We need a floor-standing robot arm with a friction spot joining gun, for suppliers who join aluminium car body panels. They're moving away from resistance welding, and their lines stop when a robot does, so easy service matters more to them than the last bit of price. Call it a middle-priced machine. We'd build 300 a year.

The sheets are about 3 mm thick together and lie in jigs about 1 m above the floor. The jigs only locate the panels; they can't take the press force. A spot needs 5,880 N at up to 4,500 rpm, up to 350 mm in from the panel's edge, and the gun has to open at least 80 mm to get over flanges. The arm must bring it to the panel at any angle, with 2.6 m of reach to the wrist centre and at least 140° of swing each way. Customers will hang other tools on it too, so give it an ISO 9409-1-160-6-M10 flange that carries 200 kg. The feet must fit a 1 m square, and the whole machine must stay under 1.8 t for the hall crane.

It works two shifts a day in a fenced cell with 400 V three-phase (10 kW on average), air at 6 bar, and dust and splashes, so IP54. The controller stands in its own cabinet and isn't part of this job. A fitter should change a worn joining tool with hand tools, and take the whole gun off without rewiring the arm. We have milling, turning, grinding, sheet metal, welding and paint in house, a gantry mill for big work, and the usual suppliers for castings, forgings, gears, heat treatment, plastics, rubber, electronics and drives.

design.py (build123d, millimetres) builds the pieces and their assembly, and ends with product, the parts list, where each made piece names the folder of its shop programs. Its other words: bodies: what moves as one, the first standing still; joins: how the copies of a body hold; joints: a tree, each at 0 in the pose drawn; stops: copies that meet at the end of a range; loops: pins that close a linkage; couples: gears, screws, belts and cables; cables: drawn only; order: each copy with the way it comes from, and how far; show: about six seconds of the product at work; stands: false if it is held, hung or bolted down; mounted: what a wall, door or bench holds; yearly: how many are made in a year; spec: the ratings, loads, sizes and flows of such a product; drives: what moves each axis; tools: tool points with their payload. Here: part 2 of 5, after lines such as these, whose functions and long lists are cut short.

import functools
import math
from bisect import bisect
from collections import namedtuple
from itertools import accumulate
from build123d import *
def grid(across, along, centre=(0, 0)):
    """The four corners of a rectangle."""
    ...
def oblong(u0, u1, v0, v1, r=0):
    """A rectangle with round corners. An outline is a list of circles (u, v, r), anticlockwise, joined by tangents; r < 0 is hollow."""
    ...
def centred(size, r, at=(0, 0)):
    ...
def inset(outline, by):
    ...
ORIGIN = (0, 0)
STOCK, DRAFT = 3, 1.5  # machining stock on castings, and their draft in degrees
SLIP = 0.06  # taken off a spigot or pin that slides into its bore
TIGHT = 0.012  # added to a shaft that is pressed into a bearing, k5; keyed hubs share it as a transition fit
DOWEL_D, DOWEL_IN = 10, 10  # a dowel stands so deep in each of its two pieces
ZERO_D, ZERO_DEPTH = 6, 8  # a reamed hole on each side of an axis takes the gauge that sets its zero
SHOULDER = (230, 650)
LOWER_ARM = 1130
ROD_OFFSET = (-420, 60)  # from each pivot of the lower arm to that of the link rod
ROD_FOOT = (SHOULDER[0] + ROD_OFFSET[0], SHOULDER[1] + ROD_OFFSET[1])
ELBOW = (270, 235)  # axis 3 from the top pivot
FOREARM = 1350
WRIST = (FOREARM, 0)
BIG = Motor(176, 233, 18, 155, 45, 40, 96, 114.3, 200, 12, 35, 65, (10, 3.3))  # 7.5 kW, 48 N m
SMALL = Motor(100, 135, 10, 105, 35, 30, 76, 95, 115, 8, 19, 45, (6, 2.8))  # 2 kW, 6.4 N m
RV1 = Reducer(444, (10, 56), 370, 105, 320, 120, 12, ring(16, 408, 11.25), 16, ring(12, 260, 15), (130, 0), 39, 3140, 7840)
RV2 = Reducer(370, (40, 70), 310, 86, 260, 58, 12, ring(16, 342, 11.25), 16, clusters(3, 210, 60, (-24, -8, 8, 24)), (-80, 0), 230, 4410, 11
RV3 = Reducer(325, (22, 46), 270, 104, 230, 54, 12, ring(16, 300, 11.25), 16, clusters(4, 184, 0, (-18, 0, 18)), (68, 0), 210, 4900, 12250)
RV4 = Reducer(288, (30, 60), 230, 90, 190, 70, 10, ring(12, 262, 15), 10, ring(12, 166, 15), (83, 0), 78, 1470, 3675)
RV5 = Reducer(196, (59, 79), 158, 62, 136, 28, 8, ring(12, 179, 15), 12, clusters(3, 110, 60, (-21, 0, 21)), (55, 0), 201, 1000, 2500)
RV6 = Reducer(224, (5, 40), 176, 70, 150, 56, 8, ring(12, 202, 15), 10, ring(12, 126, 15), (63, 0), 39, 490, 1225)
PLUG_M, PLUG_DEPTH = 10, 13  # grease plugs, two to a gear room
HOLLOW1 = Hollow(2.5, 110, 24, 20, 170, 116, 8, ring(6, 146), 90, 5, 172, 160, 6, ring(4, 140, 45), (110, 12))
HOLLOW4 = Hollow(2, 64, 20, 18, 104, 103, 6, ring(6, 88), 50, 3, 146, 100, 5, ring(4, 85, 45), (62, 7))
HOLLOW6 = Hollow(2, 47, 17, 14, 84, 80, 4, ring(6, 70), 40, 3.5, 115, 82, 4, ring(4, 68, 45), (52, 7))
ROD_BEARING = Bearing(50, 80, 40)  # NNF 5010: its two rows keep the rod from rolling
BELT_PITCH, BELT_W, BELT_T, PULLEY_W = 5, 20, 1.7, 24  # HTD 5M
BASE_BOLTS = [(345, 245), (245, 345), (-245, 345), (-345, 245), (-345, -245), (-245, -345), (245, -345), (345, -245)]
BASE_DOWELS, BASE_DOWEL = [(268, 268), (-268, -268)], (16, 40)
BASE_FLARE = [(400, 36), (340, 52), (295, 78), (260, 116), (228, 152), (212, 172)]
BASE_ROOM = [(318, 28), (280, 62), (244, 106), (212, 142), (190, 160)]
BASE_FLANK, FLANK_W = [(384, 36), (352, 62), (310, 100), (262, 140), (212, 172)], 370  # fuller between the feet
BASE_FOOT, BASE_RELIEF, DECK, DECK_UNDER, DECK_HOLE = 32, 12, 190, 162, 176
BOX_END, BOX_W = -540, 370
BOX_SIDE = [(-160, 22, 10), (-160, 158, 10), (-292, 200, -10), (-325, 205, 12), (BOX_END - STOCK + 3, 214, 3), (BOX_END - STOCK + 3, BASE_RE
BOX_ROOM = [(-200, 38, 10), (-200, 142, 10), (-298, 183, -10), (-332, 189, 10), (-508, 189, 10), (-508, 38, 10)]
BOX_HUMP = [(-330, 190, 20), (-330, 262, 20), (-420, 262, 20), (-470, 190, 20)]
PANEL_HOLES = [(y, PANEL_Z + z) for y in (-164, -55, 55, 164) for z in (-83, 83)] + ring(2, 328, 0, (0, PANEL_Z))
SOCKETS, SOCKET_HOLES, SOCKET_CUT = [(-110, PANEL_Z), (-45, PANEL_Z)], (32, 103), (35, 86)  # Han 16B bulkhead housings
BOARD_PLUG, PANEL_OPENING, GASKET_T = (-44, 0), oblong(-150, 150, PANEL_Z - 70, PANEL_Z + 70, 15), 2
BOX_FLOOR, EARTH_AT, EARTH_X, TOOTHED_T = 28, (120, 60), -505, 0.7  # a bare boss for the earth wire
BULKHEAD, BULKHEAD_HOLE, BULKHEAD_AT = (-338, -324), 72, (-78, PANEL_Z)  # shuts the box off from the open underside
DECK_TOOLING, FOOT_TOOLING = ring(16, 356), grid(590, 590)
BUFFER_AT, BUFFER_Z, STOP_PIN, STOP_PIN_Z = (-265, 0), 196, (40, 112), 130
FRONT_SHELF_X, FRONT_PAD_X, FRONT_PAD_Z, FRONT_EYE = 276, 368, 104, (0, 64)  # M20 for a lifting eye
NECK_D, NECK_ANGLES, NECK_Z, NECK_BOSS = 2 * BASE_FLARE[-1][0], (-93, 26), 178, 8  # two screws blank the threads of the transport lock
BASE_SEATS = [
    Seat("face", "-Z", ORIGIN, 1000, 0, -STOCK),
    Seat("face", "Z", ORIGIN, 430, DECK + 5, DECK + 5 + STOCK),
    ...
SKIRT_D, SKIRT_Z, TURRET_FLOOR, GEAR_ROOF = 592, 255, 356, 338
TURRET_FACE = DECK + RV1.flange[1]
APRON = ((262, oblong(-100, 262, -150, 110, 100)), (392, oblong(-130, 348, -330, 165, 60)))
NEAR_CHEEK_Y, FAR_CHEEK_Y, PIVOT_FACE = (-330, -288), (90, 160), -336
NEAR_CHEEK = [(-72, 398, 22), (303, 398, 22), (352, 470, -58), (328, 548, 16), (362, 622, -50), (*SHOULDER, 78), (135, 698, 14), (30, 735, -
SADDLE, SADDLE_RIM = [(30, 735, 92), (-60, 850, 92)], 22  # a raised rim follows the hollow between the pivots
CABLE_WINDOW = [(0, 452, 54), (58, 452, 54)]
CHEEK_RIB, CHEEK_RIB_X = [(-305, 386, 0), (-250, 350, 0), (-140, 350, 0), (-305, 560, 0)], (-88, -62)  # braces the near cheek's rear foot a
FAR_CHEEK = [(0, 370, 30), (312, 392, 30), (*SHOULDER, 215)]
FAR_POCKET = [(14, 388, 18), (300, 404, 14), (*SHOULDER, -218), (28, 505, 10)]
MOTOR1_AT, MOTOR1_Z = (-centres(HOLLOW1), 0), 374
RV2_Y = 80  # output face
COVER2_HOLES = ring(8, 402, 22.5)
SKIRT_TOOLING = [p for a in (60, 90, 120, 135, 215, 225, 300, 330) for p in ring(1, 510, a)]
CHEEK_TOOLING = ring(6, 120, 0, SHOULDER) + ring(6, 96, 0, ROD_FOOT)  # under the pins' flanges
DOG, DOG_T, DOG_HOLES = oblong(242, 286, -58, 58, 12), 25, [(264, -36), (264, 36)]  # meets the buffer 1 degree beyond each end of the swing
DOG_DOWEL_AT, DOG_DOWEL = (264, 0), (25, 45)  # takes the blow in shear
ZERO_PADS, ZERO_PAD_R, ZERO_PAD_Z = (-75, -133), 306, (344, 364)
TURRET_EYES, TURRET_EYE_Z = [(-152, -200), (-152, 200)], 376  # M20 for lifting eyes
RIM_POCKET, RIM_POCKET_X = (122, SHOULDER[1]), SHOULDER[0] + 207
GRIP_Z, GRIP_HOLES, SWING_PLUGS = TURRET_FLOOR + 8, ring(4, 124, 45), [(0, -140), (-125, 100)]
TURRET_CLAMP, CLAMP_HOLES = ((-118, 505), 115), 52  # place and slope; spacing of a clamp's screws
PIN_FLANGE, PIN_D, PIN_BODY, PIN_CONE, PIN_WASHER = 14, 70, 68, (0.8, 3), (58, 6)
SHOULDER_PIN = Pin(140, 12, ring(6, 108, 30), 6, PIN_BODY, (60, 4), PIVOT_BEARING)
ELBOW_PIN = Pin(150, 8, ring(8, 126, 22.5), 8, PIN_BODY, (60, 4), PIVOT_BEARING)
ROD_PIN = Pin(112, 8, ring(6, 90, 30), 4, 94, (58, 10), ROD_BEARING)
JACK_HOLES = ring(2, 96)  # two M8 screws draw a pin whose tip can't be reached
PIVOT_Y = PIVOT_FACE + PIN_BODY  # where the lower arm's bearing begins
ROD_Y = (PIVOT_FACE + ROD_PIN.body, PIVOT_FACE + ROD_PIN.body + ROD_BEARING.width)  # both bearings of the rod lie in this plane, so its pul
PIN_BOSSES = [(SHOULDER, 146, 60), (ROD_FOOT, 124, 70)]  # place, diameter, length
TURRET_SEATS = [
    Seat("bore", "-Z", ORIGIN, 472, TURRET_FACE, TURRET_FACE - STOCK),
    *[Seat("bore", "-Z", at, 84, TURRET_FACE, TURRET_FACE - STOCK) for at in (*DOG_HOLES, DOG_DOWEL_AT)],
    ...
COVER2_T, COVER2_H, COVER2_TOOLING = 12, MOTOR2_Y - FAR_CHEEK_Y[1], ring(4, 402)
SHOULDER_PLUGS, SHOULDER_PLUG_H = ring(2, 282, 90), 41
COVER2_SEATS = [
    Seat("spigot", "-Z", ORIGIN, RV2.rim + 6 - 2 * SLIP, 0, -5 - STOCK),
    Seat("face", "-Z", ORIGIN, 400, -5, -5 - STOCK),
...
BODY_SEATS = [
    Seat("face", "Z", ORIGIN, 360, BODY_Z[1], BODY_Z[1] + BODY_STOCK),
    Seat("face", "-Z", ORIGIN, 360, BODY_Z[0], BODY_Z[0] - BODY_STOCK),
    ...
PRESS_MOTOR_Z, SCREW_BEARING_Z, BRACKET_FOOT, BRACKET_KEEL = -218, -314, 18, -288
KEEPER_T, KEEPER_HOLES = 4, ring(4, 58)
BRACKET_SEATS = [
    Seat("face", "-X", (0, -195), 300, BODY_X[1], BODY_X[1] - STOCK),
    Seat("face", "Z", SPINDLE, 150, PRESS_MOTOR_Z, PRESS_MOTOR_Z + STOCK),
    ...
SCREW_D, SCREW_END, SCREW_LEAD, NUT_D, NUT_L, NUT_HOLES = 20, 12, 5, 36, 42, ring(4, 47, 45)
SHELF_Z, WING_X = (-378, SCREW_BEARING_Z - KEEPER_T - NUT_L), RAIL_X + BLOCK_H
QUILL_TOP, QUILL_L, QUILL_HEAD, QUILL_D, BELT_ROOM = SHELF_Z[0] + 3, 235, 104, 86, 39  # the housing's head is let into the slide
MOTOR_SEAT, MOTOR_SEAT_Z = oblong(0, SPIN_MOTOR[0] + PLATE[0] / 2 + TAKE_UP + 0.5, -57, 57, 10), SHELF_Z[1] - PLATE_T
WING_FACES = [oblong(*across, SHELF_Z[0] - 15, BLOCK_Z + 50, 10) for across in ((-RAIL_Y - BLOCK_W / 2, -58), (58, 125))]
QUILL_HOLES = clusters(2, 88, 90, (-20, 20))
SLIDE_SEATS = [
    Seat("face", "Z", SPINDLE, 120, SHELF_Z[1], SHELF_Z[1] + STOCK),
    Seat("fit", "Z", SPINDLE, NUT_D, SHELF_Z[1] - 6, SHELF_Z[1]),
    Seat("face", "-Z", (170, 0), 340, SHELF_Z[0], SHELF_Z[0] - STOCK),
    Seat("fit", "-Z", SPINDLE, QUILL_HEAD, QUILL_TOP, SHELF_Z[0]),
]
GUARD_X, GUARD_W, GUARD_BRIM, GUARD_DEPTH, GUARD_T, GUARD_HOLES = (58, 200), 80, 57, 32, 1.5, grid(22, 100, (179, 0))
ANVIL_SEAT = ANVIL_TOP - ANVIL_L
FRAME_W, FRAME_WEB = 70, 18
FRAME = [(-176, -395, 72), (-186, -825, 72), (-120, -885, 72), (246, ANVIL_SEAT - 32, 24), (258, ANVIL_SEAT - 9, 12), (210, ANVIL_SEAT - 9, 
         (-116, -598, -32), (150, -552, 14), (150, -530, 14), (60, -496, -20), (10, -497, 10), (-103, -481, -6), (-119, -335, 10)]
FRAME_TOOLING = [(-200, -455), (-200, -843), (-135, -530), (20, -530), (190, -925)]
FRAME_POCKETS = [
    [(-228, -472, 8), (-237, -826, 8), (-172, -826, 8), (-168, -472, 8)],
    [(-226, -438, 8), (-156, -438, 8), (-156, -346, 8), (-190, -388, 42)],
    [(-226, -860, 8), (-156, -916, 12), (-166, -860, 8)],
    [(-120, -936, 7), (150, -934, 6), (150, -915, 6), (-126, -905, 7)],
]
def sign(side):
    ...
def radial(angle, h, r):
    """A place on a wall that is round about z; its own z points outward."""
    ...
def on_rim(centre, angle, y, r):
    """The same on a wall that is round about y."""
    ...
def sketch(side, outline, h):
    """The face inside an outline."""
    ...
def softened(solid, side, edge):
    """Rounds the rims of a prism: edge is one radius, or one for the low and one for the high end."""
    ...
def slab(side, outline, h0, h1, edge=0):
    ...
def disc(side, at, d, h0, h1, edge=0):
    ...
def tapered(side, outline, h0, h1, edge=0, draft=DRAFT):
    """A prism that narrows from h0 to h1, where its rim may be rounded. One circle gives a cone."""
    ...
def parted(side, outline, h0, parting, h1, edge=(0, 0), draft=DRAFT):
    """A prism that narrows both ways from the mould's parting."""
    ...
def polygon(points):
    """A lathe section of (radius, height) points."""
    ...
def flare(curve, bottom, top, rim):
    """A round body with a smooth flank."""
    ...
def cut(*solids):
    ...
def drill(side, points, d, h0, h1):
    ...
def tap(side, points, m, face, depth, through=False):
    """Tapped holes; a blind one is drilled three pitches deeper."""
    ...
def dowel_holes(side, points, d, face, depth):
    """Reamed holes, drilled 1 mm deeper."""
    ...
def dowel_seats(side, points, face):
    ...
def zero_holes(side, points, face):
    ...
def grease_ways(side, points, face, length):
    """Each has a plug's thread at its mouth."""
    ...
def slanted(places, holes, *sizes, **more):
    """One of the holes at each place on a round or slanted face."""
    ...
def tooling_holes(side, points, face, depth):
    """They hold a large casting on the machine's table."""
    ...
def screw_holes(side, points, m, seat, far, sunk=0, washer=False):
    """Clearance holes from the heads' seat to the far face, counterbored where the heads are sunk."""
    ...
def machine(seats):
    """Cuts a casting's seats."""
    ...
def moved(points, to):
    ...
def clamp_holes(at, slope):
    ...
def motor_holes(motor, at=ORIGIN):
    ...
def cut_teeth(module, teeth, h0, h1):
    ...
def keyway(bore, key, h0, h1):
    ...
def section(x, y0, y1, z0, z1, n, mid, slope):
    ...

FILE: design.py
def rounded(row, depth, how):
    """Rows that close an end: a "dome", a barrel about "y", or "flat" with a round edge."""
    x, y0, y1, z0, z1, n, mid = row
    y, out = (y0 + y1) / 2, []
    for f in (0.12, 0.2, 0.3, 0.4, 0.5, 0.6, 0.7, 0.8, 0.87, 0.93, 0.97, 0.99, 1):
        fy, fz = {"dome": (f, f), "y": (1, f), "flat": (1, 1)}[how]
        edge = abs(depth) * (1 - f) * (how == "flat")
        out.append((x + depth * (1 - math.sqrt(1 - f * f)), y + (y0 - y) * fy + edge, y + (y1 - y) * fy - edge, mid + (z0 - mid) * fz + edge, mid + (z1 - mid) * fz - edge, n, mid))
    return out


def even(rows, count):
    """Rows at even steps, on curves through the given ones that never overshoot."""
    flat = [(*r[:5], *(r[5] if isinstance(r[5], tuple) else (r[5], r[5])), r[6]) for r in rows]
    steps = [math.hypot(b[0] - a[0], max(abs(v - u) for u, v in zip(a[1:5], b[1:5]))) for a, b in zip(flat, flat[1:])]
    rates = [[(v - u) / h for u, v in zip(a, b)] for a, b, h in zip(flat, flat[1:], steps)]
    slopes = [rates[0], *([2 * p * q / (p + q) if p * q > 0 else 0 for p, q in zip(a, b)] for a, b in zip(rates, rates[1:])), rates[-1]]
    out = []
    for i in range(count):
        s, k = i * sum(steps) / (count - 1), 0
        while k < len(steps) - 1 and s > steps[k]:
            s, k = s - steps[k], k + 1
        t, h = s / steps[k], steps[k]
        r = [(1 + 2 * t) * (1 - t) ** 2 * a + t * (1 - t) ** 2 * h * p + t * t * (3 - 2 * t) * b + t * t * (t - 1) * h * q for a, b, p, q in zip(flat[k], flat[k + 1], slopes[k], slopes[k + 1])]
        out.append((*r[:5], (r[5], r[6]), r[7]))
    return out


def body(rows, wall=0, start=None, end=None, at=Plane.XY, count=24, draft=1.5):
    """A smooth solid along x; with a wall, the room inside it. start and end: (depth, kind) of a closed end."""
    rows = [(r[0], r[1] + wall, r[2] - wall, r[3] + wall, r[4] - wall, *r[5:]) for r in rows]
    for way, how in ((1, start), (-1, end)):
        first, *rest = rows[::way]
        if how:
            rows = (rounded((first[0] + way * wall, *first[1:]), way * (how[0] - wall), how[1]) + rest)[::way]
    return Solid.make_loft([section(*r, math.tan(math.radians(draft))).moved(Location(at)) for r in even(rows, count)])


UPRIGHT = Plane(origin=(0, 0, 0), x_dir=(0, 0, 1), z_dir=(-1, 0, 0))


def upright(rows):
    return [(z, y0, y1, -half, half, n, 0) for z, y0, y1, half, n in rows]


# ================================================================ castings
@functools.cache
def base_casting():
    plan = [(x, y, 30) for x, y in BASE_BOLTS]
    with BuildPart() as base:
        add(flare(BASE_FLARE, BASE_RELIEF, DECK + 5 + STOCK, 480))
        flanks = slab("Z", oblong(-480, 480, -FLANK_W / 2, FLANK_W / 2), 0, 220) + slab("Z", oblong(-FLANK_W / 2, FLANK_W / 2, -480, 480), 0, 220)
        add(flare(BASE_FLANK, BASE_RELIEF, 172, BASE_FLANK[0][0]) & flanks)
        add(slab("Z", plan, -10, 220), mode=Mode.INTERSECT)
        foot = [(*BASE_BOLTS[0], 29), (*BASE_BOLTS[1], 29), (225, 300, 22), (300, 225, 22)]
        add([slab("Z", foot, -STOCK, BASE_RELIEF + 4).rotate(Axis.Z, 90 * k) for k in range(4)])
        add(slab("Y", BOX_SIDE, -BOX_W / 2, BOX_W / 2))
        add(slab("Y", BOX_HUMP, -150, 150, 10))
        add(slab("Z", oblong(FRONT_SHELF_X, FRONT_PAD_X, -85, 85, 14), 24, FRONT_PAD_Z, (0, 8)))
        cut(slab("X", oblong(-200, 200, FRONT_PAD_Z, 200), FRONT_SHELF_X, 400))  # the pad's top and a sole under it are flats for the vise
        add(slab("Z", oblong(320, FRONT_PAD_X - 6, -60, 60, 10), -STOCK, BASE_RELIEF + 4))
        add([disc("X", (0, NECK_Z), 24, 200, NECK_D / 2 + NECK_BOSS).rotate(Axis.Z, a) for a in NECK_ANGLES])
        cut(flare(BASE_ROOM, -10, DECK_UNDER - 1, BASE_ROOM[0][0]))
        for room in (slab("Y", BOX_ROOM, 16 - BOX_W / 2, BOX_W / 2 - 16, 6), slab("Y", inset(BOX_HUMP, 15), -135, 135)):
            cut(*(room - disc("X", ORIGIN, 800, *BULKHEAD)).solids())
        cut(disc("X", BULKHEAD_AT, BULKHEAD_HOLE, BULKHEAD[0] - 1, BULKHEAD[1] + 1))
        cut(slab("X", PANEL_OPENING, BOX_END - 10, -505))
        add(slab("X", [(*EARTH_AT, 13), (EARTH_AT[0], BOX_FLOOR, 13)], EARTH_X - STOCK, EARTH_X + 22))
        add(disc("Z", BUFFER_AT, 78, STOP_PIN_Z - 10, BUFFER_Z + STOCK, (8, 0)))
        cut(disc("Z", ORIGIN, DECK_HOLE, 150, 210), disc("Z", BUFFER_AT, STOP_PIN[0] - 2 * STOCK, STOP_PIN_Z - 20, 210))
    return base.part


def make_base():
    with BuildPart() as base:
        add(base_casting())
        machine(BASE_SEATS)
        tooling_holes("Z", DECK_TOOLING, DECK + 5 + STOCK, 40)
        tooling_holes("Z", FOOT_TOOLING, 38, 43)
        screw_holes("Z", BASE_BOLTS, 20, BASE_FOOT, -1, 12)
        screw_holes("-Z", RV1.output_holes, RV1.output_m, DECK_UNDER, DECK + 1, 4)
        tap("-X", PANEL_HOLES, 6, BOX_END, 12)
        tap("-X", [EARTH_AT], 6, EARTH_X, 12)
        tap("-X", moved(GRIP_HOLES, BULKHEAD_AT), 5, BULKHEAD[0], BULKHEAD[1] - BULKHEAD[0] + 1, through=True)
        tap("X", [FRONT_EYE], 20, FRONT_PAD_X, 32)
        dowel_holes("-Z", BASE_DOWELS, BASE_DOWEL[0], 0, BASE_DOWEL[1] / 2 + 1)
        dowel_seats("Z", [RV1.dowel], DECK)
        slanted([radial(a, NECK_Z, NECK_D / 2 + NECK_BOSS) for a in NECK_ANGLES], tap, 12, 0, 19)
        slanted([radial(ZERO_PADS[0], NECK_Z, NECK_D / 2)], zero_holes, 0)
    return base.part


@functools.cache
def turret_casting():
    (low, bottom), (high, top) = APRON
    apron = lambda lift: Solid.make_loft([sketch("Z", bottom, low + lift).outer_wire(), sketch("Z", top, high + lift).outer_wire()])
    with BuildPart() as turret:
        add(disc("Z", ORIGIN, SKIRT_D, SKIRT_Z, TURRET_FLOOR, (5, 12)))
        add(apron(0))
        cut(apron(26) & disc("Z", ORIGIN, 1200, TURRET_FLOOR, 500))
        cut(disc("Z", MOTOR1_AT, 260, TURRET_FLOOR, 500))
        cheek = slab("Y", NEAR_CHEEK, *NEAR_CHEEK_Y).cut(slab("Y", CABLE_WINDOW, -345, -280), disc("Y", (233, 513), 62, -345, -280))
        add(softened(cheek.solid(), "Y", 10))
        add(slab("X", CHEEK_RIB, *CHEEK_RIB_X, 4))
        add(slab("Y", NEAR_CHEEK, PIVOT_FACE + 1, NEAR_CHEEK_Y[0] + 14, (4, 0)) & slab("Y", inset(SADDLE, -SADDLE_RIM), -345, -280))
        add(disc("Y", (-121, 575), 24, PIVOT_FACE + 1, -320, (4, 0)))
        add([disc("Y", at, d, PIVOT_FACE - STOCK, PIVOT_FACE + length) for at, d, length in PIN_BOSSES])
        add(slab("Y", [(*p, 13) for p in clamp_holes(*TURRET_CLAMP)], PIVOT_FACE - STOCK, -320))
        add(slab("Y", FAR_CHEEK, FAR_CHEEK_Y[0], FAR_CHEEK_Y[1] - 2, (6, 8)) - slab("Y", FAR_POCKET, 116, 170))
        add(disc("Y", SHOULDER, 426, FAR_CHEEK_Y[0] + 4, FAR_CHEEK_Y[1] + STOCK))
        cut(disc("Y", SHOULDER, RV2.spigot - 2 * STOCK, 80, 170), disc("Y", SHOULDER, RV2.rim, RV2_Y + RV2.flange[0] + STOCK, 170))
        cut(disc("X", RIM_POCKET, 36, RIM_POCKET_X, RIM_POCKET_X + 20, (3, 0)))
        cut(disc("Z", ORIGIN, SKIRT_D - 34, 240, GEAR_ROOF + 2, (0, 8)))
        add(disc("Z", ORIGIN, 452, TURRET_FACE - STOCK, GEAR_ROOF + 6))  # ring that holds the reducer
        add([slab("Z", oblong(214, 284, y - 13, y + 13, 12), TURRET_FACE - STOCK, GEAR_ROOF + 6) for _, y in DOG_HOLES])  # ribs that carry the stop dog
        add(slab("Z", oblong(245, 285, -30, 30), TURRET_FACE - STOCK, TURRET_FACE + 30))  # bridge for its dowel
        add([disc("Z", at, 44, TURRET_FLOOR - 4, TURRET_EYE_Z) for at in TURRET_EYES])
        add(slab("Z", oblong(MOTOR1_AT[0] - 88, MOTOR1_AT[0] + 88, -88, 88, 24), TURRET_FLOOR - 4, MOTOR1_Z + STOCK))
        add([disc("Z", MOTOR1_AT, 128, 285, GEAR_ROOF + 8), disc("Z", ORIGIN, 138, TURRET_FLOOR - 4, GRIP_Z)])
        add([slab("X", oblong(-18, 18, ZERO_PAD_Z[0] - 10, ZERO_PAD_Z[1] + 10, 6), 284, ZERO_PAD_R).rotate(Axis.Z, a) for a in ZERO_PADS])
        cut(disc("Z", ORIGIN, RV1.spigot - 2 * STOCK, 230, GEAR_ROOF, (0, 8)))
        cut(disc("Z", MOTOR1_AT, 90, 296, 390), disc("Z", ORIGIN, HOLLOW1.tube + 8, 320, 390))
        cut(*[disc("Y", at, PIN_D - 2 * STOCK, -350, -260) for at in (SHOULDER, ROD_FOOT)])
    return turret.part


def make_turret():
    with BuildPart() as turret:
        add(turret_casting())
        machine(TURRET_SEATS)
        tooling_holes("Z", SKIRT_TOOLING, TURRET_FLOOR, 20)
        tooling_holes("-Y", CHEEK_TOOLING, PIVOT_FACE - STOCK, 74)
        tap("-Z", RV1.case_holes, RV1.case_m, TURRET_FACE, 26)
        tap("-Z", DOG_HOLES, 12, TURRET_FACE, 24)
        dowel_holes("-Z", [DOG_DOWEL_AT], DOG_DOWEL[0], TURRET_FACE, DOG_DOWEL[1] / 2 + 0.5)
        tap("Z", GRIP_HOLES, 5, GRIP_Z, 10)
        tap("Z", TURRET_EYES, 20, TURRET_EYE_Z, TURRET_EYE_Z - GEAR_ROOF - 1, through=True)
        tap("Z", SWING_PLUGS, PLUG_M, TURRET_FLOOR, TURRET_FLOOR - GEAR_ROOF + 1, through=True)
        tap("Z", motor_holes(BIG, MOTOR1_AT), BIG.screw, MOTOR1_Z, 20)
        tap("Y", moved(RV2.case_holes, SHOULDER), RV2.case_m, RV2_Y + RV2.flange[0], 31, through=True)
        tap("Y", moved(COVER2_HOLES, SHOULDER), 10, FAR_CHEEK_Y[1], 21)
        for pin, at in ((SHOULDER_PIN, SHOULDER), (ROD_PIN, ROD_FOOT)):
            tap("-Y", moved(pin.holes, at), pin.screw, PIVOT_FACE, 25)
        tap("-Y", clamp_holes(*TURRET_CLAMP), 6, PIVOT_FACE, 13)
        zero_holes("X", [RIM_POCKET], RIM_POCKET_X)
        slanted([radial(a, z, ZERO_PAD_R) for a in ZERO_PADS for z in ZERO_PAD_Z], zero_holes, 0)
    return turret.part


COVER2_SECTION = [(54, 28), (150, 28), (172, 8), (176, -5 - STOCK), (191, -5 - STOCK), (191.5, -STOCK), (213, -STOCK), (212, COVER2_T + 2), (186, COVER2_T + 2),
                  (158, 40), (126, 42), (122, COVER2_H + STOCK), (54, COVER2_H + STOCK)]


@functools.cache
def shoulder_cover_casting():
    """The dished cover over reducer 2, which carries its motor."""
    with BuildPart() as cover:
        revolve(polygon(COVER2_SECTION), Axis.Z)
    return cover.part


def make_shoulder_cover():
    with BuildPart() as cover:
        add(shoulder_cover_casting())
        machine(COVER2_SEATS)
        tooling_holes("Z", COVER2_TOOLING, COVER2_T + 2, 18)
        screw_holes("Z", COVER2_HOLES, 10, COVER2_T, -1, 4)
        tap("Z", motor_holes(BIG), BIG.screw, COVER2_H, 19, through=True)
        tap("Z", SHOULDER_PLUGS, PLUG_M, SHOULDER_PLUG_H, 14, through=True)
    return cover.part


@functools.cache
def lower_arm_casting():
    rows, barrel = upright(ARM_ROWS), dict(start=(162, "y"), at=UPRIGHT, count=40)
    room = body(rows[:-2], ARM_WALL, **barrel) & disc("Z", ORIGIN, 1200, -200, LOWER_ARM - FORK_ROOT - 20)
    with BuildPart() as arm:
        add(body(rows, **barrel))
        add(disc("Y", ORIGIN, HUB_D + 4, 20, RV2_Y + 4 + STOCK, (8, 0)))
        add(disc("Y", TOP, EAR_D, EARS_Y[0] - STOCK, EARS_Y[1] + STOCK))
        cut(slab("X", oblong(LUG_Y[0] - 6, LUG_Y[1] + 6, LOWER_ARM - FORK_ROOT, LOWER_ARM + 200, 18), -150, 150))
        cut(room - disc("Y", ORIGIN, DISH_D + 28, -260, -124) - disc("Y", ORIGIN, 270, 48, 120))
        cut(disc("Y", ORIGIN, DISH_D, -260, -140, (0, 24)))
        add(disc("Y", ORIGIN, 128, PIVOT_Y - STOCK, -130))
        add(slab("Y", [(-58, 228, 11), (-12, 178, 14), (8, 186, 12)], -244, -200, (4, 0)))
        add(slab("Y", [(22, 132, 12), (62, 118, 12), (74, 138, 12), (28, 178, 12)], -232, -186, (4, 0)))
        add(slab("Y", [(86, 108, 10), (112, 82, 12), (116, 100, 10)], -214, -166, (4, 0)))
        cut(disc("Y", ORIGIN, 78, -280, -110), disc("Y", ORIGIN, 110, 30, 100), disc("Y", TOP, PIN_D - 2 * STOCK, -380, -50))
        cut(disc("Z", (0, -210), 70, LOWER_ARM - FORK_ROOT - 40, LOWER_ARM - FORK_ROOT + 10))  # core hole
    return arm.part


def make_lower_arm():
    with BuildPart() as arm:
        add(lower_arm_casting())
        machine(ARM_SEATS)
        tooling_holes("-Y", HUB_TOOLING, -140, 18)
        tooling_holes("Y", HUB_TOOLING, RV2_Y + 4 + STOCK, 41)
        tap("Y", [(u, -v) for u, v in RV2.output_holes], RV2.output_m, RV2_Y, 33, through=True)
        for side, y in zip(("-Y", "Y"), EARS_Y):
            tap(side, moved(ELBOW_PIN.holes, TOP), ELBOW_PIN.screw, y, 22)
        tap("-Y", [(34, 158), (54, 138)], 8, -232, 14)
        dowel_seats("Y", [RV2.dowel], RV2_Y)
        zero_holes("X", [(RV2_Y - 12, 0)], HUB_D / 2 + 2)
    return arm.part


@functools.cache
def link_rod_casting():
    with BuildPart() as rod:
        add(body(ROD_ROWS, at=Plane(origin=(0, 0, 0), x_dir=(0, 0, 1), z_dir=(0, 1, 0)), count=20))
        for side, at, y in ROD_EYES:
            eye = parted("Y", [(*at, EYE_D / 2)], y + sign(side) * STOCK, ROD_PARTING, y - sign(side) * EYE_W, (0, 6))
            add(eye & parted("Y", centred((EYE_FLATS, 2 * EYE_D), 5, at), ROD_PARTING - 40, ROD_PARTING, ROD_PARTING + 40, draft=1))  # flats for the vises
        add([tapered("Y", [(*p, 14) for p in clamp_holes(at, 90)], ROD_Y[0] + 10, y - STOCK) for at, y in ROD_CLAMPS])
        add(parted("Y", ROD_LUG, ROD_PARTING - 10, ROD_PARTING, ROD_PARTING + 10, (3, 3)))
        cut(tapered("Y", ROD_POCKET, ROD_SIDES[0] - 2, ROD_SIDES[0] + 10, 6))
        cut(*[disc("Y", at, EYE_BORE, ROD_Y[0] - 20, ROD_Y[1] + 20) for _, at, _ in ROD_EYES])
    return rod.part


def make_link_rod():
    with BuildPart() as rod:
        add(link_rod_casting())
        machine(ROD_SEATS)
        for side, at, y in ROD_EYES:
            tap(side, moved(ROD_CAP_HOLES, at), 6, y, 16)
        for at, y in ROD_CLAMPS:
            tap("-Y", clamp_holes(at, 90), 6, y, 13)
    return rod.part


@functools.cache
def elbow_carrier_casting():
    near, far = CARRIER_Y
    slope = slab("Z", CARRIER_SLOPE, -150, 450)
    room = slab("Y", inset(CARRIER, CARRIER_WALL), near + CARRIER_WALL, TAIL_Y + 10) - slope.moved(Pos(4, CARRIER_WALL, 0)) - slab("Z", CARRIER_WEB, -150, 450)
    room = room.cut(slab("Y", inset(CARRIER_POCKET, -CARRIER_WALL - 2), -320, -100), disc("Y", ORIGIN, CARRIER_HUB_D, -320, -100), disc("Y", ROD_OFFSET, 122, -320, -100))
    with BuildPart() as carrier:
        add(softened((slab("Y", CARRIER, near, far) - slab("Y", CARRIER_POCKET, -310, MOTOR3_Y + 6, (0, 10))).solid(), "Y", (9, 4)))
        add(slab("Y", CARRIER, far - 10, TAIL_Y, (0, 4)) & slab("Z", CARRIER_TAIL, -150, 450))
        cut(slope)
        cut(*room.solids())
        add([slab("Y", [(*end, CARRIER_RIB_T / 2) for end in rib], near + CARRIER_WALL - 1, far) - slope.moved(Pos(0, 5, 0)) for rib in CARRIER_RIBS])
        add(disc("Y", ORIGIN, 140, LUG_Y[0] - STOCK, LUG_Y[1] + STOCK))
        add(disc("Y", ROD_OFFSET, 118, REAR_LUG_Y[0], REAR_LUG_Y[1] + STOCK, (4, 0)))
        add(slab("Y", [(*p, 12) for p in clamp_holes(*CARRIER_CLAMP)], LUG_Y[0] - STOCK, -268))
        add([disc("Y", ELBOW, 236, MOTOR3_Y - STOCK, MOTOR3_Y + 10), disc("Y", ELBOW, 280, far - 5, RV3_Y + 3 + STOCK)])
        cut(*[disc("Y", at, d, -320, -100) for at, d in ((ORIGIN, 78), (ROD_OFFSET, PIN_D - 2 * STOCK), (ELBOW, 108), ((108, 78), 30))])
    return carrier.part


def on_slope(x, z):
    """A place on the carrier's slanted face."""
    (x0, y0, _), (x1, y1, _) = CARRIER_SLOPE[1:3]
    return Location(Plane((x, y0 + (y1 - y0) * (x - x0) / (x1 - x0), z), (0, 0, 1), (y0 - y1, x1 - x0, 0)))


AT_CUP_PLUG = on_rim(ELBOW, CUP_PLUG_ANGLE, CUP_HOLES_Y, CUP_D / 2)


def make_elbow_carrier():
    with BuildPart() as carrier:
        add(elbow_carrier_casting())
        machine(CARRIER_SEATS)
        tooling_holes("-Y", CARRIER_TOOLING[:3], MOTOR3_Y + 6, 26)
        tooling_holes("-Y", CARRIER_TOOLING[3:], CARRIER_Y[0], 17)
        screw_holes("-Y", moved(RV3.output_holes, ELBOW), RV3.output_m, MOTOR3_Y + 17, RV3_Y + 1, 18)
        tap("Y", motor_holes(BIG, ELBOW), BIG.screw, RV3_Y, 31, through=True)
        tap("-Y", clamp_holes(*CARRIER_CLAMP), 6, LUG_Y[0], 13)
        tap("Y", moved(ROD_PIN.holes, ROD_OFFSET), ROD_PIN.screw, REAR_LUG_Y[1], 25)
        dowel_seats("Y", moved([RV3.dowel], ELBOW), RV3_Y)
        slanted([AT_CUP_PLUG], grease_ways, 0, (CUP_D - BIG.spigot) / 2 + 1)
        slanted([on_rim(ELBOW, ELBOW_ZERO_ANGLE, CUP_HOLES_Y, CUP_D / 2)], zero_holes, 0)
        slanted([on_slope(*p) for p in SLOPE_HOLES], tap, 6, 0, CARRIER_WALL + 1, through=True)
    return carrier.part


@functools.cache
def elbow_housing_casting():
    back = RV3_Y + RV3.length + 24
    with BuildPart() as housing:
        add(body(ELBOW_ROWS, start=(60, "dome")))
        add(disc("Y", ORIGIN, DRUM_D, DRUM_Y - STOCK, back + 14, (0, 12)))
        add(disc("X", ORIGIN, DRUM_D, ELBOW_FRONT - ELBOW_RING, ELBOW_FRONT + STOCK, (5, 0)))
        add(slab("Z", oblong(ELBOW_PAD[0] - 44, ELBOW_PAD[0] + 44, ELBOW_PAD[1] - 50, ELBOW_PAD[1] + 50, 12), 140, ELBOW_PAD_Z + STOCK))
        add(slab("Z", oblong(-45, 60, -75, -15, 16), 130, ELBOW_EYE_Z, (0, 10)))
        add([slab("Y", centred(size, 5, at), SIDE_PADS_Y, -105) for size, at in (((38, 40), ELBOW_ZERO), ((38, 54), SIDE_HOLES_AT))])
        add([slab("Y", inset(HATCH, -2), 90, HATCH_Y), disc("X", CABLE_PORT, PORT_D + 20, PORT_X, -110)])
        cut(body(ELBOW_ROWS, ELBOW_WALL, start=(60, "dome")) - disc("Y", ORIGIN, DRUM_D + 30, -200, back + 12) - disc("X", ORIGIN, 400, ELBOW_FRONT - ELBOW_RING - 2, 300))
        cut(disc("X", ORIGIN, ELBOW_MOUTH - 2 * STOCK, 200, 270))
        cut(slab("X", oblong(MOTOR4_AT[0] - 53, MOTOR4_AT[0] + 53, -53, 53, 16), 66, 270))
        cut(disc("Y", ORIGIN, RV3.spigot - 2 * STOCK, -130, back, (0, 6)), disc("X", CABLE_PORT, PORT_D, -170, -100), slab("Y", inset(HATCH, 13), 80, 180))
    return housing.part


def make_elbow_housing():
    with BuildPart() as housing:
        add(elbow_housing_casting())
        machine(ELBOW_SEATS)
        tap("-Y", RV3.case_holes, RV3.case_m, DRUM_Y, 30)
        tap("-Y", grid(18, 34, SIDE_HOLES_AT), 6, SIDE_PADS_Y, 8)
        zero_holes("-Y", [ELBOW_ZERO], SIDE_PADS_Y)
        tap("X", CASE_HOLES, 10, ELBOW_FRONT, 27)
        dowel_seats("X", [CASE_DOWEL], ELBOW_FRONT)
        tap("Z", [ELBOW_EYE], 16, ELBOW_EYE_Z, 28)
        grease_ways("-Z", [ELBOW_PLUG], -DRUM_D / 2, (DRUM_D - RV3.spigot) / 2 + STOCK + 1)
        tap("Z", ELBOW_PAD_HOLES, 8, ELBOW_PAD_Z, 14)
        tap("Y", HATCH_HOLES, 5, HATCH_Y, 10)
    return housing.part


@functools.cache
def roll_case_casting():
    with BuildPart() as case:
        revolve(polygon([(CASE_CORE, -4 - STOCK), (146, -4 - STOCK), (146.5, -STOCK), (168.5, -STOCK), (167.5, CASE_FLANGE + 1), (146, CASE_FLANGE + 2), (144, CASE_H + STOCK),
                         (112, CASE_H + STOCK), (110, CASE_WALL + 4), (106, CASE_WALL), (CASE_CORE, CASE_WALL)]), Axis.Z)
        flat_side = slab("X", [(200, 150, 8), (CASE_FLATS / 2 + 6, 150, 8), (CASE_FLATS / 2 + 8.5, CASE_H - 32, 8), (200, CASE_H - 32, 8)], -100, 100)
        cut(flat_side, flat_side.rotate(Axis.Z, 180))  # flats for the vise
    return case.part


def make_roll_case():
    with BuildPart() as case:
        add(roll_case_casting())
        machine(CASE_SEATS)
        tooling_holes("Z", CASE_TOOLING, CASE_FLANGE + 2, 30)
        screw_holes("Z", CASE_HOLES, 10, CASE_FLANGE, -1, 70, washer=True)
        dowel_seats("-Z", [CASE_DOWEL], 0)
        zero_holes("X", [(0, ROLL_ZERO[1])], ROLL_ZERO[0])
        tap("Z", RV4.case_holes, RV4.case_m, CASE_H, 28)
        tap("-Z", motor_holes(SMALL, MOTOR4_AT), SMALL.screw, -4, 16)
        for side in ("-Y", "Y"):
            tap(side, [(0, ROLL_PLUG[1])], PLUG_M, sign(side) * (ROLL_PLUG[0] + 1), 38, through=True)
    return case.part


@functools.cache
def roll_spool_casting():
    """The neck of the forearm, under the black collar."""
    pilot = FOREARM_BORE / 2 + STOCK
    with BuildPart() as spool:
        revolve(polygon([(SPOOL_RIM, -4 - STOCK), *SPOOL_GROOVE, (SPOOL_RIM, SPOOL_L + STOCK), (pilot + 1, SPOOL_L + STOCK), (pilot, SPOOL_L + 5 + STOCK), *SPOOL_BORE]), Axis.Z)
    return spool.part


def make_roll_spool():
    with BuildPart() as spool:
        add(roll_spool_casting())
        machine(SPOOL_SEATS)
        cut(disc("Z", ORIGIN, 300, SPOOL_FLANGE, SPOOL_L - SPOOL_FLANGE) - disc("Z", ORIGIN, SPOOL_FACING, 0, SPOOL_L))
        screw_holes("Z", RV4.output_holes, RV4.output_m, SPOOL_FLANGE + 1, -1)
        drill("Z", RV4.output_holes, SPOOL_ACCESS, SPOOL_L, SPOOL_L - SPOOL_FLANGE - 1)  # for the bolts behind, and their driver
        tap("Z", SPOOL_HOLES, 12, SPOOL_L, 23)
        dowel_seats("-Z", [RV4.dowel], 0)
        dowel_seats("Z", [SPOOL_DOWEL], SPOOL_L)
        slanted([radial(half + a, h, SPOOL_D / 2) for half in COLLAR_HALVES for a, h in COLLAR_SCREWS], tap, 5, 0, COLLAR_THREAD)
    return spool.part

@functools.cache
def forearm_casting():
    out = CHEEK_OUT + STOCK
    with BuildPart() as forearm:
        add(body(FOREARM_ROWS, end=(30, "flat")))
        add(slab("Y", inset(NEAR_COVER, -4), -out, -CHEEK_IN, (0, 6)))
        add(slab("Y", FAR_SIDE, CHEEK_IN, out, (6, 0)))
        add(slab("Y", WINDOW_LIP, -135, -112, (4, 0)))
        add(disc("Y", WRIST, 228, -CHEEK_IN - 8, DRUM5_Y, (0, 8)))
        add([slab("Y", oblong(x - 77, x + 77, z - 60, z + 60, 14), y, y * 0.8) for (x, z), y in ((MOTOR5_AT, -130), (MOTOR6_AT, 130))])
        cut(body(FOREARM_ROWS, FOREARM_WALL, end=(30, "flat")) & slab("Z", oblong(FOREARM_REAR + 32, 1200, -106, 106, 10), -200, 200))
        add(disc("X", ORIGIN, FOREARM_FACING - 3, FOREARM_REAR + 20, FOREARM_SEAT + STOCK))
        cut(disc("X", ORIGIN, FOREARM_BORE - 2 * STOCK, 640, 700), slab("X", centred((140, 140), 60), 1060, 1110), slab("Z", WINDOW, 60, 250).rotate(Axis.X, WINDOW_TILT))
        cut(*[slab("Y", centred((SMALL.side + 2 * TAKE_UP + 2, SMALL.side + 4), 10, (x, z)), y, -y * 0.35) for (x, z), y in ((MOTOR5_AT, -160), (MOTOR6_AT, 160))])
        cut(disc("Y", WRIST, RV5.spigot - 2 * STOCK, -160, -50), disc("Y", WRIST, RV5.rim - 5, -160, RV5_Y - RV5.flange[0] - STOCK), disc("Y", WRIST, 116, 100, 160))
        cut(*[slab("Y", oblong(FOREARM - 5, 1500, *sorted((z * CHEEK_FLATS / 2, z * 200)), 4), -160, 160) for z in (-1, 1)])  # flats for the vise
    return forearm.part


def make_forearm():
    with BuildPart() as forearm:
        add(forearm_casting())
        machine(FOREARM_SEATS)
        for (side, pocket), at in zip(PLATE_POCKETS, (MOTOR5_AT, MOTOR6_AT)):
            cut(slab(side, pocket, sign(side) * PLATE_Y, sign(side) * (CHEEK_OUT + 1)))
            tap(side, grid(*PLATE_HOLES, at), 6, sign(side) * PLATE_Y, 12)
        cut(disc("X", ORIGIN, FOREARM_FACING, FOREARM_SEAT, FOREARM_SEAT + 6))
        screw_holes("X", SPOOL_HOLES, 12, FOREARM_SEAT + STOCK, FOREARM_REAR)
        dowel_seats("-X", [SPOOL_DOWEL], FOREARM_REAR)
        zero_holes("Y", [FOREARM_ZERO], FOREARM_ZERO_Y)
        dowel_holes("Y", moved([BEND_ZERO], WRIST), ZERO_D, CHEEK_OUT, CHEEK_OUT - CHEEK_IN + 1)  # one pin goes through into the wrist body
        tap("-Y", moved(RV5.case_holes, WRIST), RV5.case_m, RV5_Y - RV5.flange[0], 19)
        tap("-Y", NEAR_COVER_SCREWS, 5, -CHEEK_OUT, 12)
        tap("Y", FAR_COVER_SCREWS, 5, CHEEK_OUT, 12)
    return forearm.part


def niches(outline, screws, r, floor):
    """One runs from each screw out through the cover's rim."""
    rim = sketch("Z", outline, 0).outer_wire()
    outside = [(rim.closest_points(Vertex(*p, 0))[0] - Vector(p)).normalized() * 20 + Vector(p) for p in screws]
    return [tapered("Z", [(*p, r), (q.X, q.Y, r)], COVER_H + 1, floor) for p, q in zip(screws, outside)]


def side_cover_room(outline, screws):
    return tapered("Z", inset(outline, COVER_WALL), -STOCK, COVER_H - COVER_WALL, 7) - niches(outline, screws, 13, -STOCK - 2)


def side_cover_casting(outline, screws):
    with BuildPart() as cover:
        add(tapered("Z", outline, -STOCK, COVER_H, 13))
        cut(side_cover_room(outline, screws), *niches(outline, screws, 7.5, 9))
    return cover.part


def side_cover(casting, screws):
    with BuildPart() as cover:
        add(casting)
        machine(COVER_SEATS)
        screw_holes("Z", screws, 5, 7, -1, 3)
    return cover.part


flipped = lambda points: [(p[0], -p[1], *p[2:]) for p in points[::-1]]
bend_cover_casting = functools.cache(lambda: side_cover_casting(NEAR_COVER, NEAR_COVER_SCREWS))
twist_cover_casting = functools.cache(lambda: side_cover_casting(flipped(FAR_COVER), flipped(FAR_COVER_SCREWS)))


def make_bend_cover():
    return side_cover(bend_cover_casting(), NEAR_COVER_SCREWS)


def make_twist_cover():
    return side_cover(twist_cover_casting(), flipped(FAR_COVER_SCREWS))


@functools.cache
def wrist_body_casting():
    wall = [(0, 0, 98), (125, -84, 10), (125, 84, 10)]
    lobe = [(0, 0, LOBE_D / 2), (122, -38, 12), (122, 38, 12)]
    with BuildPart() as wrist:
        add(slab("Y", lobe, LOBE_Y[0], LOBE_Y[1] - 6, (8, 0)) - disc("Y", ORIGIN, 180, LOBE_Y[0] + 13, 130, (6, 0)) - slab("Y", oblong(60, 116, -44, 44, 10), LOBE_Y[0] + 40, 130))
        add(slab("Z", [(*MITRE_PLUG, 12), (0, LOBE_Y[0] + 14, 12)], 6 - LOBE_D / 2, LOBE_D / 2 - 6))  # carries the grease ways to the mitre gears
        add(slab("Y", wall, RV5_Y - 3, -22, (0, 5)))
        add(disc("X", ORIGIN, RV6.rim, WRIST_BACK, WRIST_FRONT + STOCK, (8, 0)))
        add([disc("X", ORIGIN, 124, 91, WRIST_BACK + 5, (5, 0)), disc("X", OFFSET, OFFSET_BOSS, 10, WRIST_BACK + 5), disc("Y", ORIGIN, 96, LOBE_Y[0] + 5, LOBE_Y[1] + STOCK)])
        cut(disc("X", ORIGIN, RV6.spigot - 2 * STOCK, RV6_X - RV6.length - 2 + STOCK, 180), disc("X", ORIGIN, 108, GEAR_FLOOR, 180), disc("X", ORIGIN, 44, 80, 120))
        cut(disc("Y", ORIGIN, TRUNNION_SPIGOT - 2 * STOCK, 42, 130), disc("X", OFFSET, 44, 0, 140))
    return wrist.part


def make_wrist_body():
    with BuildPart() as wrist:
        add(wrist_body_casting())
        machine(WRIST_SEATS)
        tap("X", RV6.case_holes, RV6.case_m, WRIST_FRONT, 18)
        tap("-Y", RV5.output_holes, RV5.output_m, RV5_Y, 25, through=True)
        tap("Y", TRUNNION_HOLES, 6, LOBE_Y[1], 12)
        tap("Y", [RETAINER_AT], 6, OFFSET[0] + OFFSET_BOSS / 2, 13, through=True)
        tap("-X", TWIST_PLUGS, PLUG_M, WRIST_BACK, 15, through=True)
        for side in ("-Z", "Z"):
            grease_ways(side, [MITRE_PLUG], sign(side) * LOBE_D / 2, (LOBE_D - TRUNNION_SPIGOT) / 2 + 1)
        dowel_seats("-Y", [RV5.dowel], RV5_Y)
        zero_holes("Y", [BEND_ZERO], LOBE_Y[1] - 6)
        zero_holes("Z", [TWIST_ZERO], RV6.rim / 2)
    return wrist.part


@functools.cache
def gun_adapter_casting():
    with BuildPart() as adapter:
        revolve(polygon([(38, -ADAPTER_TOP), (85, -ADAPTER_TOP), (89, -ADAPTER_TOP - 4), (90, -ADAPTER_H - STOCK), *ADAPTER_OUTSIDE, (38, 5 + STOCK)]), Axis.Z)
        add([disc("Z", p, 24, -ADAPTER_H - STOCK, -ADAPTER_H + 34, (0, 5)) for p in ADAPTER_HOLES])
        add([disc("Z", p, 24, -ADAPTER_H - STOCK, -ADAPTER_H + 17, (0, 2)) for p in ADAPTER_DOWELS])
        cut(*[slab(side, oblong(-42, 42, -112, -28, 20), -120, 120) for side in "XY"])
    return adapter.part


def make_gun_adapter():
    with BuildPart() as adapter:
        add(gun_adapter_casting())
        machine(ADAPTER_SEATS)
        screw_holes("-Z", TOOL_HOLES, 10, 2 - ADAPTER_TOP, 1, 8)
        dowel_seats("Z", [TOOL_DOWEL], 0)
        dowel_seats("-Z", ADAPTER_DOWELS, -ADAPTER_H)
        tap("-Z", ADAPTER_HOLES, 12, -ADAPTER_H, 22)
    return adapter.part


def gun_body_block():
    return parted("Y", inset(oblong(*BODY_X, *BODY_Z, 11), -BODY_STOCK), -BODY_W / 2 - STOCK, 0, BODY_W / 2 + STOCK, draft=1.1)


@functools.cache
def gun_body_casting():
    (x0, x1), (z0, z1), y = BODY_X, BODY_Z, BODY_W / 2
    with BuildPart() as gun:
        add(gun_body_block())
        cut(slab("Y", oblong(x0 + BODY_WALL, x1 - 18, z0 + BODY_WALL, z1 - BODY_WALL, 3), 14 - y, y - 14))
        cut(slab("Y", BODY_WINDOW, -y - 10, y + 10), slab("Z", centred((38, 88), 4), z1 - 30, z1 + 10), disc("Z", LEAD_HOLE, LEAD_HOLE_D, z1 - 30, z1 + 10))
        cut(slab("Z", oblong(50, 130, -64, 64, 10), z0 - 10, z1 - 40), slab("Z", oblong(14, 130, -58, 58, 10), z0 + 8, z1 - 50))  # way for the spin motor
        cut(*[disc("Z", p, 28, z0 - 10, z0 + BODY_WALL + 1) for p in ADAPTER_HOLES])  # for the driver
    return gun.part


def make_gun_body():
    with BuildPart() as gun:
        add(gun_body_casting())
        machine(BODY_SEATS)
        screw_holes("-Z", ADAPTER_HOLES, 12, BODY_Z[1] - BODY_WALL - 1, BODY_Z[1] + 1)
        screw_holes("X", FRAME_REAR_HOLES, 12, BODY_X[0] + BODY_WALL + 1, BODY_X[0] - 1)
        screw_holes("Z", FRAME_FLOOR_HOLES, 12, BODY_Z[0] + BODY_WALL + 1, BODY_Z[0] - 1)
        drill("Z", FRAME_FLOOR_HOLES, 20, BODY_Z[1], BODY_Z[1] - BODY_WALL - 1)  # for the driver
        tap("Z", grid(*SOCKET_HOLES), 4, BODY_Z[1], 10)
        dowel_seats("Z", ADAPTER_DOWELS, BODY_Z[1])
        dowel_seats("-Z", [FRAME_DOWEL], BODY_Z[0])
        dowel_holes("X", BRACKET_DOWELS, DOWEL_D, BODY_X[1], 19)
        cut(*[slab("X", groove, RAIL_X, BODY_X[1] + 1) for groove in RAIL_GROOVES])
        tap("X", [p for y in (-RAIL_Y, RAIL_Y) for p in moved(RAIL_HOLES, (y, RAIL_Z))], 5, RAIL_X, 17, through=True)
        tap("X", BRACKET_HOLES, 12, BODY_X[1], 19, through=True)
        for side in ("-Y", "Y"):
            tap(side, SIDE_PLATE_HOLES, 4, sign(side) * BODY_W / 2, 15, through=True)
            tap(side, HOOD_HOLES, 5, sign(side) * BODY_W / 2, 10)
            tap(side, CORNER_HOLES, 8, sign(side) * BODY_W / 2, 14)
    return gun.part


@functools.cache
def press_bracket_casting():
    """Carries the press motor and the screw's thrust bearing."""
    x, top, bottom = BODY_X[1] - STOCK, PRESS_MOTOR_Z, SCREW_BEARING_Z
    cheek = [(x + 12, -154, 8), (x + 12, -236, 8), (150, BRACKET_KEEL + 20, 20), (SPINDLE[0] + 10, BRACKET_KEEL + 12, 12), (SPINDLE[0] + 14, top - 12, 8), (200, top + 36, -40)]
    with BuildPart() as bracket:
        for y in (-1, 1):
            add(slab("X", oblong(*sorted((58 * y, 114 * y)), -246, -144, 10), x, BODY_X[1] + BRACKET_FOOT + 2))
            add(slab("Y", cheek, 58 * y, 74 * y))
        add(slab("Z", oblong(SPINDLE[0] - 53, SPINDLE[0] + 53, -53, 53, 12), top - 22, top + STOCK))
        add(slab("Z", oblong(SPINDLE[0] - 10, SPINDLE[0] + 10, -66, 66, 4), BRACKET_KEEL + 2, top - 10))
        add(disc("Z", SPINDLE, 72, bottom - STOCK, top - 10))
        cut(disc("Z", SPINDLE, 33, bottom - 10, top + 10), disc("X", (0, top - 44), 22, SPINDLE[0], SPINDLE[0] + 60))
    return bracket.part


def make_press_bracket():
    with BuildPart() as bracket:
        add(press_bracket_casting())
        machine(BRACKET_SEATS)
        screw_holes("X", BRACKET_HOLES, 12, BODY_X[1] + BRACKET_FOOT, BODY_X[1] - 1, 3)
        dowel_holes("-X", BRACKET_DOWELS, DOWEL_D, BODY_X[1], BRACKET_FOOT + 3)
        tap("Z", motor_holes(SMALL, SPINDLE), SMALL.screw, PRESS_MOTOR_Z, 23, through=True)
        tap("-Z", moved(KEEPER_HOLES, SPINDLE), 4, SCREW_BEARING_Z, 9)
    return bracket.part


@functools.cache
def slide_casting():
    """Rides on the rails with the spindle, its motor and the ball nut."""
    low, high = SHELF_Z
    with BuildPart() as slide:
        add(slab("Z", [(29, 37, 10), (29, -37, 10), (SPINDLE[0], 0, 59)], low - STOCK, high - 2))
        add(slab("Z", [(WING_X + 4, 104, 7), (WING_X + 4, -104, 7), (SPINDLE[0] - 10, 0, 56)], low - STOCK, high - 2))
        add(disc("Z", SPINDLE, 108, low, high + STOCK))
        cut(*[slab("Z", seat, MOTOR_SEAT_Z + STOCK, high + 10) for seat in (inset(MOTOR_SEAT, 2), oblong(0, WING_X - STOCK, -80, 80))])
        for y in (-1, 1):
            add(slab("X", oblong(*sorted((60 * y, 112 * y)), low, BLOCK_Z + 34, 6), WING_X - STOCK, WING_X + 15))
            add(slab("Y", [(WING_X + 10, low + 10, 3), (WING_X + 70, low + 10, 3), (WING_X + 10, BLOCK_Z + 24, 3)], 80 * y, 88 * y))
        cut(disc("Z", SPIN_MOTOR, 66, low - 10, high + 10), disc("Z", SPINDLE, 28, low - 10, high + 10))
    return slide.part


def make_slide():
    low, high = SHELF_Z
    with BuildPart() as slide:
        add(slide_casting())
        machine(SLIDE_SEATS)
        cut(slab("Z", MOTOR_SEAT, MOTOR_SEAT_Z, high + 10))
        cut(*[slab("X", face, WING_X - 10, WING_X) for face in WING_FACES])
        tap("Z", grid(*PLATE_HOLES, SPIN_MOTOR), 6, MOTOR_SEAT_Z, MOTOR_SEAT_Z - low + 1, through=True)
        tap("Z", moved(NUT_HOLES, SPINDLE), 6, high, high - QUILL_TOP + 1, through=True)
        tap("-Z", GUARD_HOLES, 4, low, 8)
        screw_holes("Z", moved(QUILL_HOLES, SPINDLE), 8, high + 1, low - 1)
        screw_holes("X", [p for y in (-RAIL_Y, RAIL_Y) for p in moved(BLOCK_HOLES, (y, BLOCK_Z))], 5, WING_X + 14, WING_X - 1, 3)
    return slide.part


@functools.cache
def c_frame_casting():
    with BuildPart() as frame:
        add(parted("Y", FRAME, -FRAME_W / 2, 0, FRAME_W / 2, (3, 3)))
        cut(*[tapered("Y", pocket, y * (FRAME_W / 2 + 1), y * FRAME_WEB / 2, 3) for pocket in FRAME_POCKETS for y in (-1, 1)])
        cut(*[tapered("Y", [(BODY_X[0], BODY_Z[0], 14)], y * (FRAME_W / 2 + 1), 0) for y in (-1, 1)])  # relief between the two seats
    return frame.part


def make_c_frame():
    with BuildPart() as frame:
        add(c_frame_casting())
        tooling_holes("Y", FRAME_TOOLING, FRAME_W / 2, FRAME_W + 1)
        cut(slab("Y", oblong(BODY_X[0], 200, BODY_Z[0], -300, 10), -50, 50))
        cut(slab("Y", oblong(150, 300, ANVIL_SEAT, ANVIL_SEAT + 20), -50, 50))
        tap("X", FRAME_REAR_HOLES, 12, BODY_X[0], 22)
        tap("Z", FRAME_FLOOR_HOLES, 12, BODY_Z[0], 22)
        dowel_seats("Z", [FRAME_DOWEL], BODY_Z[0])
        tap("Z", [SPINDLE], 16, ANVIL_SEAT, 24)
    return frame.part


# ================================================================ turned pieces, each about its own z
def broken(section, edge=0.5):
    """A lathe section, anticlockwise, with its square outside corners chamfered."""
    out = []
    for before, (r, h), after in zip(section[-1:] + section, section, section[1:] + section[:1]):
        a, b = Vector(r - before[0], h - before[1]), Vector(after[0] - r, after[1] - h)
        if r > 0 and abs(a.dot(b)) < 1e-9 and a.cross(b).Z > 0 and min(a.length, b.length) > 2 * edge:
            out += [(r - edge * a.normalized().X, h - edge * a.normalized().Y), (r + edge * b.normalized().X, h + edge * b.normalized().Y)]
        else:
            out.append((r, h))
    return out


def stepped(outside, inside=None):
    """A section from steps (diameter, from, to), lowest first."""
    walk = lambda steps: [(d / 2, h) for d, h0, h1 in steps for h in (h0, h1)]
    return broken(walk(outside) + walk(inside or [(0, outside[0][1], outside[-1][2])])[::-1])


def pin_tip(pin):
    return 0.5 - pin.body - pin.bearing.width


def pin_section(pin):
    """A cone at the tip finds the bearing's bore."""
    tip, seat, (collar, wide), shank = pin_tip(pin), (pin.bearing.bore + TIGHT) / 2, pin.collar, (PIN_D - SLIP) / 2
    return broken([(0, tip), (seat - PIN_CONE[0], tip), (seat, tip + PIN_CONE[1]), (seat, -pin.body), (collar / 2, -pin.body), (collar / 2, wide - pin.body), (shank, wide - pin.body),
                   (shank, 0), (pin.flange / 2, 0), (pin.flange / 2, PIN_FLANGE), (0, PIN_FLANGE)])


def pivot_pin(pin, tapped=False):
    with BuildPart() as part:
        revolve(polygon(pin_section(pin)), Axis.Z)
        screw_holes("Z", pin.holes, pin.screw, PIN_FLANGE - pin.sunk, -1, pin.sunk + 1)
        if tapped:
            tap("-Z", [ORIGIN], 12, pin_tip(pin), 23)
        else:
            tap("Z", JACK_HOLES, 8, PIN_FLANGE, PIN_FLANGE + 1, through=True)
    return part.part


def make_shoulder_pin():
    return pivot_pin(SHOULDER_PIN)


def make_rod_pin():
    return pivot_pin(ROD_PIN, tapped=True)


def make_elbow_pin():
    return pivot_pin(ELBOW_PIN)


ROD_CAP = stepped([(ROD_BEARING.outside - SLIP, -EYE_LIP, 0), (ROD_CAP_D, 0, ROD_CAP_T)], [(EYE_BORE, -EYE_LIP, ROD_CAP_T - 3), (0, ROD_CAP_T - 3, ROD_CAP_T)])


def make_rod_cap():
    with BuildPart() as cap:
        revolve(polygon(ROD_CAP), Axis.Z)
        screw_holes("Z", ROD_CAP_HOLES, 6, ROD_CAP_SEAT, -1, ROD_CAP_T - ROD_CAP_SEAT + 1)
    return cap.part


STOP_PIN_SECTION = broken([(0, 0), (STOP_PIN[0] / 2, 0), (STOP_PIN[0] / 2, STOP_PIN[1]), (0, STOP_PIN[1])], 1.5)


def make_stop_pin():
    with BuildPart() as pin:
        revolve(polygon(STOP_PIN_SECTION), Axis.Z)
    return pin.part


def gear_section(h, rv):
    return stepped([(h.module * (h.teeth + 2), 0, h.width)], [(rv.bore, 0, h.width)])


def hub_gear(h, rv):
    """The spur gear on a hollow reducer's input hub."""
    with BuildPart() as gear:
        revolve(polygon(gear_section(h, rv)), Axis.Z)
        cut_teeth(h.module, h.teeth, -1, h.width + 1)
        screw_holes("Z", h.hub_holes, h.hub_m, h.width + 1, -1)
    return gear.part


def make_swing_gear():
    return hub_gear(HOLLOW1, RV1)


def make_roll_gear():
    return hub_gear(HOLLOW4, RV4)


def make_twist_gear():
    return hub_gear(HOLLOW6, RV6)


# The set screw that keeps a keyed hub on its shaft, a quarter turn from the key: thread, length, place along the hub
Lock = namedtuple("Lock", "m length at")
MAIN_LOCK, ROLL_LOCK, PULLEY_LOCK, MITRE_LOCK = Lock(8, 8, 30), Lock(6, 6, 20), Lock(6, 10, PULLEY_W / 2), Lock(5, 8, 30)
COUPLING_LOCKS = [(SCREW_END, Lock(6, 10, PRESS_MOTOR_Z - SMALL.reach - 6)), (SMALL.shaft, Lock(6, 8, PRESS_MOTOR_Z - SMALL.reach + 6))]
PINION1, PINION4 = (51, 14, 46, 70), (33, 11, 30, 52)  # hub diameter; where hub and teeth begin and end, from the motor's flange


def pinion_section(h, motor, sizes):
    hub, start, teeth, end = sizes
    return stepped([(hub, start, teeth), (h.module * (h.pinion + 2), teeth, end)], [(motor.shaft, start, end)])


def pinion(h, motor, sizes, lock):
    with BuildPart() as gear:
        revolve(polygon(pinion_section(h, motor, sizes)), Axis.Z)
        cut_teeth(h.module, h.pinion, sizes[2] - 1, sizes[3] + 1)
        cut(keyway(motor.shaft, motor.key, 0, 80))
        tap("Y", [(0, lock.at)], lock.m, sizes[0] / 2, (sizes[0] - motor.shaft) / 2 + 2, through=True)
    return gear.part


def make_swing_pinion():
    return pinion(HOLLOW1, BIG, PINION1, MAIN_LOCK)


def make_roll_pinion():
    return pinion(HOLLOW4, SMALL, PINION4, ROLL_LOCK)
